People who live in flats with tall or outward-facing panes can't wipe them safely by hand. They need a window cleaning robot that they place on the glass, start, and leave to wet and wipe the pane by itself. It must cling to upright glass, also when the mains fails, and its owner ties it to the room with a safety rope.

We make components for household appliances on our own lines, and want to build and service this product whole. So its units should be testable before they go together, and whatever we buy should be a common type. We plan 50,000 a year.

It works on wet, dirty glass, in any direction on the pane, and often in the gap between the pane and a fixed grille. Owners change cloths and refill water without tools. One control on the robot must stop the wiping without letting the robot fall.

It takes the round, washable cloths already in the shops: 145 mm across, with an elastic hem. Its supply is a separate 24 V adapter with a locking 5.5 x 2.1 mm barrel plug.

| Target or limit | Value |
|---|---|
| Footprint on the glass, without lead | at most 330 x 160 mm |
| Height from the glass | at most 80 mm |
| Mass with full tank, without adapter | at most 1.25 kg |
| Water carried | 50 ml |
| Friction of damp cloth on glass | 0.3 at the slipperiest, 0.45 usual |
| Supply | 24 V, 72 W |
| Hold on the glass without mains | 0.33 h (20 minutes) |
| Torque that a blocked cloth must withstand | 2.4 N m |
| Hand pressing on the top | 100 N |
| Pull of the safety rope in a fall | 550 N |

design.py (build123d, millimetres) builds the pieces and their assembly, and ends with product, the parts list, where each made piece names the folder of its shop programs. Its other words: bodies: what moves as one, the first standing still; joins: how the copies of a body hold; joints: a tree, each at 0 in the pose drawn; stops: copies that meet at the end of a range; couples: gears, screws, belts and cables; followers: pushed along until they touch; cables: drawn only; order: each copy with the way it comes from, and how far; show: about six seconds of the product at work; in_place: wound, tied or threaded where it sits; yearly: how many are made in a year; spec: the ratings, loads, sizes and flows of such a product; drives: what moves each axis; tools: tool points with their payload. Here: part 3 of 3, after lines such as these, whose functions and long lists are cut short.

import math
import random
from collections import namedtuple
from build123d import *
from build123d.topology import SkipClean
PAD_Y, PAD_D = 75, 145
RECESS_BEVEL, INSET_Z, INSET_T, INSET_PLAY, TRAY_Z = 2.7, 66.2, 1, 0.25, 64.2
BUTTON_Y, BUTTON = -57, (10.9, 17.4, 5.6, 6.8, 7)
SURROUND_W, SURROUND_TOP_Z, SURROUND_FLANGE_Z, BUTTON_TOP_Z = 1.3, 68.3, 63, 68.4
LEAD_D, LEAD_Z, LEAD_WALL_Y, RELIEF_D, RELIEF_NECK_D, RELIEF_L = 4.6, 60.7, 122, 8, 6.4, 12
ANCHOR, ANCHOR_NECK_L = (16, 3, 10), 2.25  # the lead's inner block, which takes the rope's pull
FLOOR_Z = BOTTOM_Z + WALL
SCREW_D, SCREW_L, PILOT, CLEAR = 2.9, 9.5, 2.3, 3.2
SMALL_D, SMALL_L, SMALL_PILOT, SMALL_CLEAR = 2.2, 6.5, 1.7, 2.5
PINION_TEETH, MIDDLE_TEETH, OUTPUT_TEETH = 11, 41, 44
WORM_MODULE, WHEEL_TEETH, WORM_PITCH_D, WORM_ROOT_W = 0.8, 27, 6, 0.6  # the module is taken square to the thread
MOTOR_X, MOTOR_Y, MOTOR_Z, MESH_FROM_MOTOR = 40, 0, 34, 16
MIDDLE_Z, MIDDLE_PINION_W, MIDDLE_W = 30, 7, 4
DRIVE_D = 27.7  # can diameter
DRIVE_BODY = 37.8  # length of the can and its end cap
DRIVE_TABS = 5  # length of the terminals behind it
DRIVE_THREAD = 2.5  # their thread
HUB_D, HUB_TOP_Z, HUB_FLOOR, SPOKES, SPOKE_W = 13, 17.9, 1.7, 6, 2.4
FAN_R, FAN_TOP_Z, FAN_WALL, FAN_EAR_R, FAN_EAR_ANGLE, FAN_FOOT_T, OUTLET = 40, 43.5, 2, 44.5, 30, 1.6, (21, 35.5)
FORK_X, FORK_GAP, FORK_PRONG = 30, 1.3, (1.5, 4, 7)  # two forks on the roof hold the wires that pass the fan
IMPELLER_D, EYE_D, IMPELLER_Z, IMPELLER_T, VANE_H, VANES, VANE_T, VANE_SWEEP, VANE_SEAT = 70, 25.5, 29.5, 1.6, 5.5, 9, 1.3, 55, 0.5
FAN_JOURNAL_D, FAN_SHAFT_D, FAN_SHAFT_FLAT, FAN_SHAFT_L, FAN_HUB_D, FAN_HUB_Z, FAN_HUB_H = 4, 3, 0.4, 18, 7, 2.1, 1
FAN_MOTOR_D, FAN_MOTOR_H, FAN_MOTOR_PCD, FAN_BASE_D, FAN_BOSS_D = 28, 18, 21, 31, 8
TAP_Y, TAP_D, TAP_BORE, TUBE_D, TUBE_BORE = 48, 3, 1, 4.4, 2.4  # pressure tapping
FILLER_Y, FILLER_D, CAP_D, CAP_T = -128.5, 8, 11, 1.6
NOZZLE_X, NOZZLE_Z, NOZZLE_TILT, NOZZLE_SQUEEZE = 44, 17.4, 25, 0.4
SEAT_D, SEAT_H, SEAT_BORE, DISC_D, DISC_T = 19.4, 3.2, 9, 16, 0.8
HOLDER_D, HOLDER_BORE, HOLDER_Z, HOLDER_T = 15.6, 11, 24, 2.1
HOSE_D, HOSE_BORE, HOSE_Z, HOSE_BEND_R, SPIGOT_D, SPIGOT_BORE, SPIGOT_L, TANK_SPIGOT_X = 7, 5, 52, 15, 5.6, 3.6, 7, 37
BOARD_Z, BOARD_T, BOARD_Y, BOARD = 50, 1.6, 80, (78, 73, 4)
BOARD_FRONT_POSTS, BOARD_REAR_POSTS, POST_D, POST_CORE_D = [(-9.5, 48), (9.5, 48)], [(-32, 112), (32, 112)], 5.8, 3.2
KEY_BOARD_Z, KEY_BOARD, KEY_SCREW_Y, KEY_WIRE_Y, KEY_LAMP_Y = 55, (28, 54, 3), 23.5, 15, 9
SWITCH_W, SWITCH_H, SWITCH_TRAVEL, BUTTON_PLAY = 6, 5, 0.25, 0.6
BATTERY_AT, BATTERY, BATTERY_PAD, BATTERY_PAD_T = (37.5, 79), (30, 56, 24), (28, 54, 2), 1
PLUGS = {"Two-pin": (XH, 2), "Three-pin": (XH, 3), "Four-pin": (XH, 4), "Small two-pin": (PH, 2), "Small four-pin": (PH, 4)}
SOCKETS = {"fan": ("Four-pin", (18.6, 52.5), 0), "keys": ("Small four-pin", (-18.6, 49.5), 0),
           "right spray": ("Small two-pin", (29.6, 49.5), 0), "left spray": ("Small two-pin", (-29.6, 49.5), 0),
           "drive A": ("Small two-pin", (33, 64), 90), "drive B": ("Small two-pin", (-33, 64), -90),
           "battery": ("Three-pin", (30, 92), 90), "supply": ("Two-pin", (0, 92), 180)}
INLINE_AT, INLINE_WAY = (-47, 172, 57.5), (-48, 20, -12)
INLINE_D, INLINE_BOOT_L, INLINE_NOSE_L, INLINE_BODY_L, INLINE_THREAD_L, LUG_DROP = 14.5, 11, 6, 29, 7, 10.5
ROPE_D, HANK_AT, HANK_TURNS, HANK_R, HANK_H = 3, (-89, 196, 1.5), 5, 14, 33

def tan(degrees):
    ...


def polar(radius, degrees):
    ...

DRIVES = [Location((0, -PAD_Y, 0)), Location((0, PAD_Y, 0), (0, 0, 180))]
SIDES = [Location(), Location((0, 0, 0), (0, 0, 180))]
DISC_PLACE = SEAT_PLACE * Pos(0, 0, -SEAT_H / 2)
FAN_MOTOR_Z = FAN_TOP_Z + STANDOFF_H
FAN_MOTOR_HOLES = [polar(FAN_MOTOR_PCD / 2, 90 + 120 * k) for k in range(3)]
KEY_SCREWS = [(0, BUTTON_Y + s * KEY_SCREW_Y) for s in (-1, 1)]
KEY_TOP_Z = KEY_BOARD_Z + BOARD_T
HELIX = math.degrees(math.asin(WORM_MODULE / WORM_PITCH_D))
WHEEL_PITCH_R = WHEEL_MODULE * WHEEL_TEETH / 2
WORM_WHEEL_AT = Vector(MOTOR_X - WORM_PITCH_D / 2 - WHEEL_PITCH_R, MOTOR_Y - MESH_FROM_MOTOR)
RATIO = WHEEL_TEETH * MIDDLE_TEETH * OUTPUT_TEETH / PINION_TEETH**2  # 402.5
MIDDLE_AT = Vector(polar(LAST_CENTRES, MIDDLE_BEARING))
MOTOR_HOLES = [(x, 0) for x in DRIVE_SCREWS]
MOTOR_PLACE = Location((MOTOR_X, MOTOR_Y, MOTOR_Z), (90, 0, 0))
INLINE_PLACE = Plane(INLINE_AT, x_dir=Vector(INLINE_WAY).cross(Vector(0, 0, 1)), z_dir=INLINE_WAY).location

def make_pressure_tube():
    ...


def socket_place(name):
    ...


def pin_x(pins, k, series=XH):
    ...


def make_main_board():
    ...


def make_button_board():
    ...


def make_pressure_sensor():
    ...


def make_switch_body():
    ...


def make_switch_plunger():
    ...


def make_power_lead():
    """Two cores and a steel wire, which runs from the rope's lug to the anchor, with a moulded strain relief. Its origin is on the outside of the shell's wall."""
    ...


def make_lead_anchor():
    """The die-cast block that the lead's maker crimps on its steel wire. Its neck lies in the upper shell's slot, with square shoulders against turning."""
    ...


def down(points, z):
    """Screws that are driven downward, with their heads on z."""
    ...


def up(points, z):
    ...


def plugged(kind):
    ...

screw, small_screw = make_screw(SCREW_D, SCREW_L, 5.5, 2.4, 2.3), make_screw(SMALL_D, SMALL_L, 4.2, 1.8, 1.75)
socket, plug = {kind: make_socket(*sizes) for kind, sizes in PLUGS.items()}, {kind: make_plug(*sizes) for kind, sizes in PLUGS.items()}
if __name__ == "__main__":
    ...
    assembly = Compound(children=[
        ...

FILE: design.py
        Location((0, BOARD_Y, BOARD_Z)) * make_main_board(),  # Main board-1
        *[p * small_screw for p in down(BOARD_FRONT_POSTS + BOARD_REAR_POSTS, BOARD_Z + BOARD_T)],  # Board screw
        Location((0, TAP_Y, BOARD_Z)) * make_pressure_sensor(),  # Pressure sensor-1
        Location((0, TAP_Y, 0)) * make_pressure_tube(),  # Pressure tube-1
        *[socket_place(name) * socket["Two-pin"] for name in plugged("Two-pin")],  # Two-pin socket
        *[socket_place(name) * socket["Three-pin"] for name in plugged("Three-pin")],  # Three-pin socket
        *[socket_place(name) * socket["Four-pin"] for name in plugged("Four-pin")],  # Four-pin socket
        *[socket_place(name) * socket["Small two-pin"] for name in plugged("Small two-pin")],  # Small two-pin socket
        *[socket_place(name) * socket["Small four-pin"] for name in plugged("Small four-pin")],  # Small four-pin socket
        *[socket_place(name) * plug["Two-pin"] for name in plugged("Two-pin")],  # Two-pin plug
        *[socket_place(name) * plug["Three-pin"] for name in plugged("Three-pin")],  # Three-pin plug
        *[socket_place(name) * plug["Four-pin"] for name in plugged("Four-pin")],  # Four-pin plug
        *[socket_place(name) * plug["Small two-pin"] for name in plugged("Small two-pin")],  # Small two-pin plug
        *[socket_place(name) * plug["Small four-pin"] for name in plugged("Small four-pin")],  # Small four-pin plug
        Location((0, BUTTON_Y, KEY_BOARD_Z)) * make_button_board(),  # Button board-1
        *[p * small_screw for p in up(KEY_SCREWS, KEY_BOARD_Z)],  # Button board screw
        Location((0, BUTTON_Y, KEY_TOP_Z)) * make_switch_body(),  # Switch body-1
        Location((0, BUTTON_Y, KEY_TOP_Z)) * make_switch_plunger(),  # Switch plunger-1
        Location((0, LEAD_WALL_Y, LEAD_Z)) * make_power_lead(),  # Power lead-1
        Location((0, LEAD_WALL_Y, LEAD_Z)) * make_lead_anchor(),  # Lead anchor-1
    ])


# ---------------------------------------------------------------- The product
X, Y, UP, DOWN = Vector(1, 0, 0), Vector(0, 1, 0), Vector(0, 0, 1), Vector(0, 0, -1)
PEARL, SMALL_SCREW, SCREW = "#ebe7da paint", f"TAPPING {SMALL_D}x{SMALL_L}", f"TAPPING {SCREW_D}x{SCREW_L}"


def made(name, material, finish):
    return {name: {"folder": name.lower().replace(" ", "_"), "material": material, "finish": finish}}


def bought(name, what, material, finish, grams, **more):
    return {name: {"bought": what, "material": material, "finish": finish, "grams": grams, **more}}


def tapped(d, pitch, spots, depth):
    return [{"male": False, "d": d, "pitch": pitch, "from": [x, y, 0], "to": [x, y, depth]} for x, y in spots]


def copies(name, count, first=1):
    return [f"{name}-{k}" for k in range(first, first + count)]


def put(names, way, travel, **more):
    return {"put": [names] if isinstance(names, str) else names, "from": list(way), "travel": travel, **more}


def cable(d, colour, *stops, sheath="rubber"):
    return {"d": d, "finish": f"{colour} {sheath}", "through": [["body", list(at), list(Vector(way).normalized())] for at, way in stops]}


def into(name, k):
    """Where a wire enters its plug, and the way in."""
    kind, _, turn = SOCKETS[name]
    series, pins = PLUGS[kind]
    return (socket_place(name) * Pos(pin_x(pins, k, series), -series.mouth - series.plug_out, series.high / 2)).position, Y.rotate(Axis.Z, turn)


def harness():
    """The wires that pass the fan lie in its two forks, clear of the shell's bosses. Those from the top have loops, so that it can be laid beside the chassis."""
    tab_y, tab_z = PAD_Y - MOTOR_Y - DRIVE_BODY - DRIVE_TABS + 1.2, MOTOR_Z + 1.4
    inner_x, outer_x = MOTOR_X - DRIVE_D * 0.33, MOTOR_X + DRIVE_D * 0.33
    fork = lambda s, d, k: ((s * FORK_X, 0, FAN_TOP_Z + (d + 0.1) * (k + 0.5)), Y)
    wires = [cable(1.3, "red", ((outer_x, -tab_y, tab_z), UP), ((41, -30, 43.5), (-1, 0.6, 0.2)), ((32.5, -18, 44.5), (-0.3, 1, 0)), fork(1, 1.3, 0),
                   ((37, 28, 45), (0.6, 1, 0.2)), ((48.5, 55, 53), (0, 1, 0.3)), into("drive A", 0)),
             cable(1.3, "black", ((inner_x, -tab_y, tab_z), UP), ((30.5, -24, 45.6), Y), fork(1, 1.3, 1),
                   ((38, 27, 46.5), (0.6, 1, 0.2)), ((50.5, 56, 53), (0, 1, 0.3)), into("drive A", 1)),
             cable(1.3, "red", ((-outer_x, tab_y, tab_z), UP), ((-49, 43, 48.5), (0, 1, 0.5)), ((-50.5, 56, 53), (0, 1, 0.2)), into("drive B", 1)),
             cable(1.3, "black", ((-inner_x, tab_y, tab_z), UP), ((-38, 35.5, 47.5), (-1, 0.5, 0.5)), ((-46.5, 46, 51), (-0.3, 1, 0.3)), ((-48.5, 56, 54), Y), into("drive B", 0))]
    for k, colour in enumerate(("red", "black", "blue", "yellow")):
        pad, x, z = Vector(polar(FAN_MOTOR_D / 2 + 3, 37 - 4.7 * k)), pin_x(4, k), fork(-1, 1, k)[0][2]
        wires.append(cable(1.3, colour, (pad + UP * (FAN_MOTOR_Z + 4.6), pad), (pad * 1.3 + UP * (FAN_MOTOR_Z + 4.8), polar(1, 45) + (0,)), into("fan", k)))
        wires.append(cable(1, colour, ((x, BUTTON_Y + KEY_WIRE_Y, KEY_BOARD_Z), DOWN), ((-16, -46 - x / 2, z), (-1, -0.5, -0.2)), ((-30, -70, z - 8), (-0.1, -1, -0.3)),
                           ((-39, -90, z - 14), -X), ((-49, -70, z - 8), (0, 1, 0.4)), ((-38, -36, z), (0.4, 1, 0)), fork(-1, 1, k), into("keys", k)))
    for k, colour in enumerate(("red", "black")):
        for name, side, s in (("right spray", SIDES[0], 1), ("left spray", SIDES[1], -1)):
            y = s * pin_x(2, k) * -0.7
            tab = (side * DISC_PLACE * Pos(DISC_D / 2 + 1.2, s * y, DISC_T / 4)).position
            wires.append(cable(0.8, colour, (tab, (s * 0.4, 0, 1)), ((s * 55, y, 32), UP), ((s * 46, 11 + y, 52), (-s * 0.7, 0.7, 0.3)), into(name, k)))
        x = pin_x(2, 1 - k)
        wires.append(cable(1.5, colour, ((x, LEAD_WALL_Y - ANCHOR_NECK_L - ANCHOR[1], LEAD_Z), -Y), ((x + 5, 64, LEAD_Z), -Y), ((-6, 51 - x, 60), -X), ((-17 - x, 64, 59), Y),
                           ((-16 - x, 103.5, 55.6), (0, 1, -0.2)), ((-8, 111.7 + x, 54.3), X), into("supply", k)))
    for k, colour in enumerate(("red", "yellow", "black")):
        end, _ = into("battery", k)
        start = Vector(BATTERY_AT[0] + BATTERY[0] / 2 - 1.6, end.Y - 19, FLOOR_Z + BATTERY_PAD_T + BATTERY[2])
        wires.append(cable(1.3, colour, (start, UP), ((50, end.Y - 8, 53 - 1.5 * k), (0, 1, 0.3)), into("battery", k)))
    return wires


def rope():
    way, foot, pitch = Vector(INLINE_WAY), Vector(HANK_AT), ROPE_D + 0.4
    stops = [((INLINE_PLACE * Pos(0, LUG_DROP, z)).position, way) for z in (INLINE_BOOT_L + INLINE_NOSE_L + 1, INLINE_BOOT_L + INLINE_NOSE_L + 22)]
    for k in range(1, 4 * HANK_TURNS + 1):
        cos, sin = polar(1, 90 * k)
        stops.append((foot + Vector(-pitch * k / 4, HANK_R * sin, HANK_H * (1 + cos) / 2), (-0.04, cos, -sin)))
    return cable(ROPE_D, "#2b2826", *stops, (foot + Vector(-34, 14, 25), (-1, 0, -0.7)), (foot + Vector(-60, -8, 0), (-0.5, -0.5, -0.7)), sheath="fabric")


def drive_joints(tag, place):
    at = lambda v: list((place * Pos(v)).position)
    return [{"name": f"middle gear {tag}", "type": "hinge", "on": "body", "moves": f"middle gear {tag}", "at": at(MIDDLE_AT + UP * MIDDLE_Z), "axis": list(UP)},
            {"name": f"worm wheel {tag}", "type": "hinge", "on": "body", "moves": f"worm wheel {tag}", "at": at(WORM_WHEEL_AT + UP * MOTOR_Z), "axis": list(UP)},
            {"name": f"worm {tag}", "type": "hinge", "on": "body", "moves": f"worm {tag}", "at": at(MOTOR_PLACE.position), "axis": list(Plane(place * MOTOR_PLACE).z_dir)}]


def drive_couples(tag, n, sense):
    return [{"follows": f"middle gear {tag}", "drive": f"pad {tag}", "ratio": -sense * OUTPUT_TEETH / PINION_TEETH, "between": [f"Middle gear-{n}", f"Output gear-{n}"]},
            {"follows": f"worm wheel {tag}", "drive": f"middle gear {tag}", "ratio": -MIDDLE_TEETH / PINION_TEETH, "between": [f"First pinion-{n}", f"Middle gear-{n}"]},
            {"follows": f"worm {tag}", "drive": f"worm wheel {tag}", "ratio": WHEEL_TEETH, "between": [f"Worm-{n}", f"Worm wheel-{n}"]}]


def drive_joins(n):
    return [[f"Lower bush-{n}", f"Gear case-{n}", "press"], [f"Upper bush-{n}", f"Gear lid-{n}", "press"],
            *[[pin, f"Gear case-{n}", "press"] for pin in copies("Gear pin", 2, 2 * n - 1)],
            [f"Worm-{n}", f"Drive motor shaft-{n}", "press"], [f"Worm bearing inner ring-{n}", f"Worm-{n}", "press"], [f"First pinion-{n}", f"Worm wheel-{n}", "press"],
            [f"Drive gasket-{n}", f"Gear case-{n}", "glue"], [f"Wheel seal-{n}", "Chassis-1", "glue"], [f"Cleaning ring-{n}", f"Wheel-{n}", "snap"]]


def drive_steps(n, place):
    """Worm and gears get 1 g of PTFE grease for plastics before the lid goes on."""
    ahead = Plane(place * MOTOR_PLACE).z_dir
    return [{"group": f"motor {n}", "steps": [{"put": [f"Drive motor-{n}", f"Drive motor shaft-{n}"]}, put(f"Worm-{n}", ahead, 20),
                                              put([f"Worm bearing inner ring-{n}", f"Worm bearing outer ring-{n}"], ahead, 8)]},
            {"group": f"worm wheel {n}", "steps": [{"put": [f"Worm wheel-{n}"]}, put(f"First pinion-{n}", UP, 8)]},
            {"group": f"gear lid {n}", "steps": [{"put": [f"Gear lid-{n}"]}, put(f"Upper bush-{n}", DOWN, 18)]},
            {"group": f"drive {n}", "steps": [
                {"put": [f"Gear case-{n}"]}, put(f"Lower bush-{n}", UP, 28), put(f"Drive gasket-{n}", DOWN, 8), put(copies("Gear pin", 2, 2 * n - 1), UP, 25),
                put(f"@motor {n}", UP, 30), put(copies("Motor screw", 2, 2 * n - 1), ahead, 45),
                put(f"@worm wheel {n}", UP, 16, lead=2 * math.pi * WHEEL_PITCH_R / tan(HELIX), at=list((place * Pos(WORM_WHEEL_AT)).position)),
                put(f"Output shaft-{n}", UP, 40), put(f"Output gear-{n}", UP, 20), put(f"Middle gear-{n}", UP, 20), put(f"@gear lid {n}", UP, 20),
                put(copies("Gear lid screw", 4, 4 * n - 3), UP, 15)]}]


PAD = lambda n: [f"{name}-{n}" for name in ("Output shaft", "Output gear", "Thrust washer", "Wheel", "Wheel screw", "Cleaning ring", "Cloth")]
HOSES = ["Spray hose-1", "Left spray hose-1"]
CONNECTORS = [(f"{kind} socket-{k + 1}", f"{kind} plug-{k + 1}", name) for kind in PLUGS for k, name in enumerate(plugged(kind))]
ON_BODY = {1: ["Chassis", "Upper shell", "Grip cover", "Inset", "Button surround", "Window", "Tank", "Tank lid", "Breather", "Filler cap", "Filler gasket",
               "Spray hose", "Left spray hose", "Wick", "Plenum gasket", "Plenum lid", "Fan housing", "Fan motor stator", "Battery pad", "Battery", "Main board",
               "Pressure sensor", "Pressure tube", "Button board", "Switch body", "Power lead", "Lead anchor"],
           2: ["Tank screw", "Atomiser seat", "Atomiser", "Nozzle holder", "Plenum screw", "Gear case", "Gear lid", "Drive gasket", "Lower bush",
               "Upper bush", "Drive motor", "Worm bearing outer ring", "Wheel seal", "Button board screw"],
           3: ["Fan motor screw"], 4: ["Nozzle screw", "Fan housing screw", "Gear pin", "Motor screw", "Board screw"], 6: ["Drive screw"],
           8: ["Shell screw", "Cover screw", "Gear lid screw"]}
DRIVE_MOTOR = "small brushed DC motor 385, 24 V, 9000 rpm"
FAN_MOTOR = "brushless fan motor 28 mm, 40 W, 19000 rpm from 13 V up, with speed-regulating driver for 12 to 26 V, ball bearings and stainless M3 shaft end"
SWITCH = "SMD tact switch 6 x 6 x 5, 12 V 50 mA, 5 N"
LEAD = "DC lead 24 V 3 A with 1.2 mm steel wire and crimped anchor for 1000 N, moulded strain relief, locking 5.5 x 2.1 socket and metal rope lug"
PAD_PEAK = 2.4
BRONZE = "sintered bronze SINT-A50, oil-soaked"

product = {
    "name": "Two-pad window cleaning robot",
    "yearly": 50000,
    "pieces": {
        **made("Chassis", "ABS", PEARL), **made("Upper shell", "PA6-GF30", PEARL), **made("Grip cover", "ABS", PEARL), **made("Button", "ABS", PEARL),
        **made("Inset", "PC", "#d6d6c8 plastic"), **made("Button surround", "PC", "#a9aaa4 plastic"), **made("Window", "PC", "#14263d plastic"),
        **made("Tank", "ABS", "clear"), **made("Tank lid", "ABS", "clear"),
        **made("Filler cap", "silicone", "#d0d4d6 rubber"), **made("Atomiser seat", "silicone", "#d0d4d6 rubber"), **made("Nozzle holder", "ABS", "#4a78b0 plastic"),
        **made("Plenum gasket", "foam", "black foam"), **made("Plenum lid", "ABS", "#3c3f43 plastic"), **made("Fan housing", "ABS", "#3c3f43 plastic"),
        **made("Filler gasket", "foam", "black foam"), **made("Impeller", "PA6-GF30", "#c9c3ae plastic"), **made("Impeller shroud", "PA6-GF30", "#c9c3ae plastic"),
        **made("Gear case", "PA6-GF30", "#2a2b2d plastic"), **made("Gear lid", "PA6-GF30", "#2a2b2d plastic"), **made("Drive gasket", "foam", "black foam"),
        **made("Worm", "brass C360", "brass"), **made("Worm wheel", "acetal (POM)", "white plastic"), **made("First pinion", "sintered steel", "steel"),
        **made("Middle gear", "sintered steel", "steel"), **made("Output gear", "sintered steel", "steel"), **made("Output shaft", "stainless steel 303", "stainless steel"),
        **made("Wheel", "PA6-GF30", "#e4e4e0 plastic"), **made("Wheel seal", "rubber NBR", "black rubber"), **made("Cleaning ring", "PP", "#55585c plastic"),

        **made("Battery pad", "foam", "black foam"), **made("Main board", "FR4", "green plastic"), **made("Button board", "FR4", "green plastic"),
        **bought("Cloth", "microfibre cleaning pad 145 mm with elastic hem", "fabric", "#77706a fabric", 16),
        **bought("Drive motor", DRIVE_MOTOR, "steel", "zinc steel", 75.2, threads=tapped(DRIVE_THREAD, 0.45, MOTOR_HOLES, -3)),
        **bought("Drive motor shaft", DRIVE_MOTOR, "steel", "steel", 0.48),
        **bought("Fan motor stator", FAN_MOTOR, "aluminium", "aluminium", 34, threads=tapped(3, 0.5, FAN_MOTOR_HOLES, 4)),
        **bought("Fan motor rotor", FAN_MOTOR, "steel", "zinc steel", 21,
                 threads=[{"male": True, "d": FAN_SHAFT_D, "pitch": 0.5, "from": [0, 0, -FAN_SHAFT_L], "to": [0, 0, IMPELLER_Z + FAN_HUB_Z - FAN_MOTOR_Z]}]),
        **bought("Lower bush", "flanged sintered bush 8 x 12 x 8, flange 16 x 2", BRONZE, "bronze", 4.5),
        **bought("Upper bush", "flanged sintered bush 6 x 10 x 6, flange 14 x 2", BRONZE, "bronze", 3),
        **bought("Gear pin", "hardened dowel pin 3 m6 x 20, steel, ISO 8734", "hardened steel, 60 HRC", "ground steel", 1.1),
        **bought("Thrust washer", "shim ring 8 x 14 x 0.5, steel, DIN 988", "steel strip, cold rolled", "steel", 0.4),
        **bought("Atomiser", "piezo mesh atomiser disc 16 mm, 110 kHz, 1.5 W", "stainless steel", "stainless steel", 0.6),
        **bought("Button stem", "silicone cord 4 mm, 60 Shore A, 5.8 long", "silicone", "#d0d4d6 rubber", 0.08),
        **bought("Breather", "self-adhesive vent patch 8 mm, water-repellent acrylic membrane on nylon", "pa6", "white plastic", 0.02),
        **bought("Spray hose", "silicone hose 5 x 7, 125 long, for the right nozzle", "silicone", "#dfe6ea rubber", 2.7, tube=HOSE_D),
        **bought("Left spray hose", "silicone hose 5 x 7, 125 long, for the left nozzle", "silicone", "#dfe6ea rubber", 2.7, tube=HOSE_D),
        **bought("Wick", "braided polyester wick cord 2.5 mm, 420 long", "fabric", "white fabric", 1),
        **bought("Pressure tube", "silicone hose 2.4 x 4.4, 17 long", "silicone", "#dfe6ea rubber", 0.2, tube=TUBE_D),
        **bought("Battery", "lithium polymer pack 14.8 V, 850 mAh, 5 C, with protection, balancer and thermistor", "lithium polymer", "#2f62c4 plastic", 80),
        **bought("Pressure sensor", "digital gauge pressure sensor, SOP-6, -10 to 10 kPa, 3.3 V", "PPS", "black plastic", 0.4),
        **bought("Switch body", SWITCH, "pa6", "black plastic", 0.25), **bought("Switch plunger", SWITCH, "pom", "grey plastic", 0.03),
        **bought("Power lead", LEAD, "PVC", "black plastic", 18), **bought("Lead anchor", LEAD, "zinc", "zinc steel", 3.2),
        **{name: entry for kind, (series, pins) in PLUGS.items() for name, entry in {
            **bought(f"{kind} socket", f"JST {series.name} side-entry header, {pins} pins, {series.amps} A", "pa6", "white plastic", 0.15 * pins),
            **bought(f"{kind} plug", f"JST {series.name} crimp plug, {pins} pins, {series.amps} A", "pa6", "#e9e2c8 plastic", 0.1 * pins)}.items()},
        **{name: {"bought": SCREW} for name in ("Shell screw", "Fan housing screw", "Gear lid screw", "Drive screw")},
        **{name: {"bought": SMALL_SCREW} for name in ("Cover screw", "Tank screw", "Nozzle screw", "Plenum screw", "Board screw", "Button board screw")},
        "Motor screw": {"bought": "ISO7045 M2.5x5"}, "Fan motor screw": {"bought": "ISO7045 M3x6"}, "Wheel screw": {"bought": "ISO7045 M4x10"},
        "Impeller washer": {"bought": "ISO7089 M3"}, "Impeller nut": {"bought": "ISO10511 M3"},
        "Worm bearing inner ring": {"bought": "BEARING 683"}, "Worm bearing outer ring": {"bought": "BEARING 683"},
    },
    # Both pads always lie on the glass, with the centre of mass between them. One stands while the body swings round it and the other scrubs.
    "bodies": {
        "pad A": PAD(1),
        "body": [copy for count, names in ON_BODY.items() for name in names for copy in copies(name, count)] + [copy for pair in CONNECTORS for copy in pair[:2]],
        "pad B": PAD(2),
        "fan": ["Fan motor rotor-1", "Impeller-1", "Impeller shroud-1", "Impeller washer-1", "Impeller nut-1"],
        **{f"middle gear {tag}": [f"Middle gear-{n}"] for n, tag in enumerate("AB", 1)},
        **{f"worm wheel {tag}": [f"Worm wheel-{n}", f"First pinion-{n}"] for n, tag in enumerate("AB", 1)},
        **{f"worm {tag}": [f"Worm-{n}", f"Drive motor shaft-{n}", f"Worm bearing inner ring-{n}"] for n, tag in enumerate("AB", 1)},
        "button": ["Button-1", "Button stem-1"], "switch": ["Switch plunger-1"],
    },
    "joins": [
        *drive_joins(1), *drive_joins(2),
        ["Button stem-1", "Button-1", "press"],
        ["Inset-1", "Grip cover-1", "glue"], ["Tank lid-1", "Tank-1", "weld"], ["Breather-1", "Tank lid-1", "glue"], ["Filler cap-1", "Tank-1", "press"],
        ["Impeller shroud-1", "Impeller-1", "weld"], ["Impeller-1", "Fan motor rotor-1", "press"], ["Plenum gasket-1", "Plenum lid-1", "glue"],
        ["Battery pad-1", "Chassis-1", "glue"], ["Battery-1", "Battery pad-1", "glue"], ["Filler gasket-1", "Chassis-1", "glue"],
        ["Lead anchor-1", "Power lead-1", "crimp"],
        *[[hose, end, "press"] for n, hose in enumerate(HOSES, 1) for end in (f"Nozzle holder-{n}", "Tank lid-1")],
        ["Pressure tube-1", "Plenum lid-1", "press"], ["Pressure tube-1", "Pressure sensor-1", "press"],
        ["Pressure sensor-1", "Main board-1", "solder"], ["Switch body-1", "Button board-1", "solder"],
        # The machine screws have a patch of thread glue
        *[[f"{screw}-{k + 1}", f"{held}-{k // each + 1}", "glue"] for screw, held, each, count in
          (("Wheel screw", "Output shaft", 1, 2), ("Motor screw", "Drive motor", 2, 4), ("Fan motor screw", "Fan motor stator", 3, 3)) for k in range(count)],
        # The plugs hold by their friction locks, and the impeller is a push fit that its flat drives and its nut holds
        *[join for socket, plug, _ in CONNECTORS for join in ([socket, "Main board-1", "solder"], [plug, socket, "press"])],
    ],
    "joints": [
        {"name": "pad A", "type": "hinge", "on": "pad A", "moves": "body", "at": [0, -PAD_Y, HUB_TOP_Z], "axis": list(UP)},
        {"name": "pad B", "type": "hinge", "on": "body", "moves": "pad B", "at": [0, PAD_Y, HUB_TOP_Z], "axis": list(UP)},
        {"name": "fan", "type": "hinge", "on": "body", "moves": "fan", "at": [0, 0, FAN_MOTOR_Z], "axis": list(UP)},
        *drive_joints("A", DRIVES[0]), *drive_joints("B", DRIVES[1]),
        {"name": "button", "type": "slide", "on": "body", "moves": "button", "at": [0, BUTTON_Y, BUTTON_TOP_Z], "axis": list(DOWN), "range": [-BUTTON_PLAY, SWITCH_TRAVEL]},
        {"name": "switch", "type": "slide", "on": "body", "moves": "switch", "at": [0, BUTTON_Y, KEY_TOP_Z + SWITCH_H], "axis": list(DOWN), "range": [0, SWITCH_TRAVEL]},
    ],
    "stops": [{"joint": "button", "at": -BUTTON_PLAY, "between": ["Button-1", "Button surround-1"]},
              {"joint": "button", "at": SWITCH_TRAVEL, "between": ["Button-1", "Button board-1"]}],
    "followers": [{"joint": "switch", "between": ["Switch plunger-1", "Button stem-1"], "toward": -1}],
    "couples": [*drive_couples("A", 1, -1), *drive_couples("B", 2, 1)],
    # Fan: 70 m/s at the rim gives 2900 Pa shut off, and 2700 Pa with the cloths' leak. Inside the ring's land that presses each pad on with 34 N.
    # Pads: 8 mN m at 7500 rpm, and 13 mN m at the current limit, through 402.5 : 1 at 47 per cent (worm 55, at a friction of 0.1; spur stages and bushes 86).
    "drives": [*[{"joint": f"pad {tag}", "by": [f"Drive motor-{n}", f"Drive motor shaft-{n}"], "rated": 1.5, "peak": PAD_PEAK, "speed": round(7500 * 6 / RATIO)}
                 for n, tag in enumerate("AB", 1)],
               {"joint": "fan", "by": ["Fan motor stator-1", "Fan motor rotor-1"], "rated": 0.016, "peak": 0.022, "speed": 19000 * 6}],
    "tools": [{"on": "Tank-1", "at": [0, FILLER_Y, MOTOR_Z], "payload_kg": 0.05}, {"on": "Cloth-2", "at": [0, PAD_Y, 0], "payload_kg": 0}],
    # Rails: 24 V, 3 A from the adapter by the lead and the supply plug, through a 3 A fuse and a changeover switch to the motor rail.
    # 14.8 V, 2.2 A from the pack by the battery plug (plus, thermistor, minus), through a 3 A fuse, a switch and a diode to the same rail.
    # That switch is open unless the controller holds it, so the pack is cut off in store. A charger chip gives it 0.2 A while the fan stands.
    # The controller starts the fan only when the pack is charged.
    # A converter makes 3.3 V, 0.5 A from the motor rail. With fan and both pads at their limit the adapter gives 2.85 A, and the spray pauses.
    # Fan: motor rail, limited to 40 W (1.7 A) by its own driver, with speed and tacho lines, by the fan plug. On the pack, pads and spray stop and
    # the fan is set to 16500 rpm: 26 W, 1.8 to 2.2 A, 2040 Pa and 51 N in all for 20 minutes, which holds the mass limit's 12.3 N from a friction of 0.24.
    # Drive motors: one H-bridge each, 0.4 A, limited to 0.59 A, by the plugs drive A and drive B. No brakes and no encoders: the gyro measures,
    # and a standing pad is held through the worm by its motor's brushes and the shorted bridge.
    # Atomisers: one full bridge and series coil each, 1.6 to 2 W in bursts, by the two spray plugs.
    # Button and lamps: 3.3 V, by the keys plug; a press takes the current reference off both pads' bridges, and tells the controller.
    # Gyro, accelerometer, pressure sensor and sounder are on the main board. When the accelerometer notices a slip, the pads stop.
    # The last of the cables is the safety rope, which carries no current
    "cables": [*harness(), rope()],
    # Seats and cloths are stretched over disc and ring ("opened"), and the hoses are bent and pushed on their spigots ("threaded").
    # The wick is laid through the tank's lid before that is welded, and drawn through hoses and holders as they are fitted
    "order": [
        *drive_steps(1, DRIVES[0]), *drive_steps(2, DRIVES[1]),
        {"group": "impeller", "steps": [{"put": ["Impeller-1"]}, put("Impeller shroud-1", DOWN, 10)]},
        {"group": "fan", "steps": [{"put": ["Fan housing-1"]}, put(["Fan motor stator-1", "Fan motor rotor-1"], UP, 40),
                                   put(copies("Fan motor screw", 3), DOWN, 20), put("@impeller", DOWN, 20),
                                   put("Impeller washer-1", DOWN, 10), put("Impeller nut-1", DOWN, 10)]},
        {"group": "plenum lid", "steps": [{"put": ["Plenum lid-1"]}, put("Plenum gasket-1", DOWN, 10), put("Pressure tube-1", UP, 25)]},
        {"group": "tank", "steps": [{"put": ["Tank-1"]}, put("Tank lid-1", UP, 10), put("Breather-1", UP, 5)]},
        *[{"group": f"atomiser {n}", "steps": [{"put": [f"Atomiser-{n}"]}, {"put": [f"Atomiser seat-{n}"], "in_place": "opened"}]} for n in (1, 2)],
        *[{"group": f"pad {n}", "steps": [{"put": [f"Cleaning ring-{n}"]}, {"put": [f"Cloth-{n}"], "in_place": "opened"}]} for n in (1, 2)],
        {"group": "main board", "steps": [{"put": ["Main board-1"]}, put([socket for socket, _, _ in CONNECTORS], UP, 10), put("Pressure sensor-1", DOWN, 10)]},
        {"group": "button board", "steps": [{"put": ["Button board-1"]}, put(["Switch body-1", "Switch plunger-1"], UP, 10)]},
        {"group": "cover", "steps": [{"put": ["Grip cover-1"]}, put("Inset-1", UP, 10), put("Button surround-1", DOWN, 15), put("Button-1", DOWN, 15), put("Button stem-1", DOWN, 15),
                                     put("@button board", DOWN, 15), put(copies("Button board screw", 2), DOWN, 10)]},
        {"group": "top", "steps": [{"put": ["Upper shell-1"]}, put(["Power lead-1", "Lead anchor-1"], UP, 15), put("@cover", UP, 20), put(copies("Cover screw", 8), DOWN, 35)]},
        {"put": ["Chassis-1"]},
        put("@atomiser 1", UP, 40), put("@atomiser 2", UP, 40), put(copies("Nozzle holder", 2), UP, 40), put(copies("Nozzle screw", 4), UP, 35),
        put("@plenum lid", UP, 30), put(copies("Plenum screw", 2), UP, 30), put("@fan", UP, 30), put(copies("Fan housing screw", 4), UP, 40),
        put("@drive 1", UP, 55), put("@drive 2", UP, 55), put(copies("Drive screw", 6), DOWN, 20),
        put("Window-1", UP, 45), put("Filler gasket-1", UP, 45), put("@tank", UP, 45), put(copies("Tank screw", 2), DOWN, 20),
        {"put": HOSES, "in_place": "threaded"}, {"put": ["Wick-1"], "in_place": "threaded"},
        put("Battery pad-1", UP, 45), put("Battery-1", UP, 45), put("@main board", UP, 25), put(copies("Board screw", 4), UP, 20),
        *[put(plug, -into(name, 0)[1], 8) for _, plug, name in CONNECTORS],
        put("@top", UP, 35), put(copies("Shell screw", 8), DOWN, 45),
        put("Filler cap-1", DOWN, 15), put(copies("Wheel seal", 2), DOWN, 15), put(copies("Thrust washer", 2), DOWN, 15), put(copies("Wheel", 2), DOWN, 20),
        put(copies("Wheel screw", 2), DOWN, 20), put("@pad 1", DOWN, 20), put("@pad 2", DOWN, 20),
    ],
    "show": [{"move": {"button": SWITCH_TRAVEL}, "seconds": 0.3}, {"move": {"button": 0, "fan": 720}, "light": True, "seconds": 0.5},
             {"move": {"pad A": -35, "pad B": 120, "fan": 4320}, "seconds": 1.5}, {"move": {"pad A": 35, "pad B": -120, "fan": 10080}, "seconds": 2.4},
             {"move": {"pad A": 0, "pad B": 0, "fan": 13680}, "seconds": 1.5}],
    "spec": {"size": [None, None, 69], "grams": 1073, "volts": 24, "watts": 72, "run_hours": 0.33,
             "loads": [{"joint": "pad B", "newton_metres": PAD_PEAK}, {"on": "Grip cover-1", "newtons": 100, "way": list(DOWN), "at": [0, 0, INSET_Z]},
                       {"on": "Lead anchor-1", "newtons": 550, "way": list(Y), "at": [0, LEAD_WALL_Y, LEAD_Z]}],  # a fall by the rope's whole length
             "flows": [{"of": "water", "bar": 0.003, "in": [0, FILLER_Y, MOTOR_Z], "out": [s * (NOZZLE_X - 3), 0, HOLDER_Z - 2], "bore": 2} for s in (-1, 1)]},
}
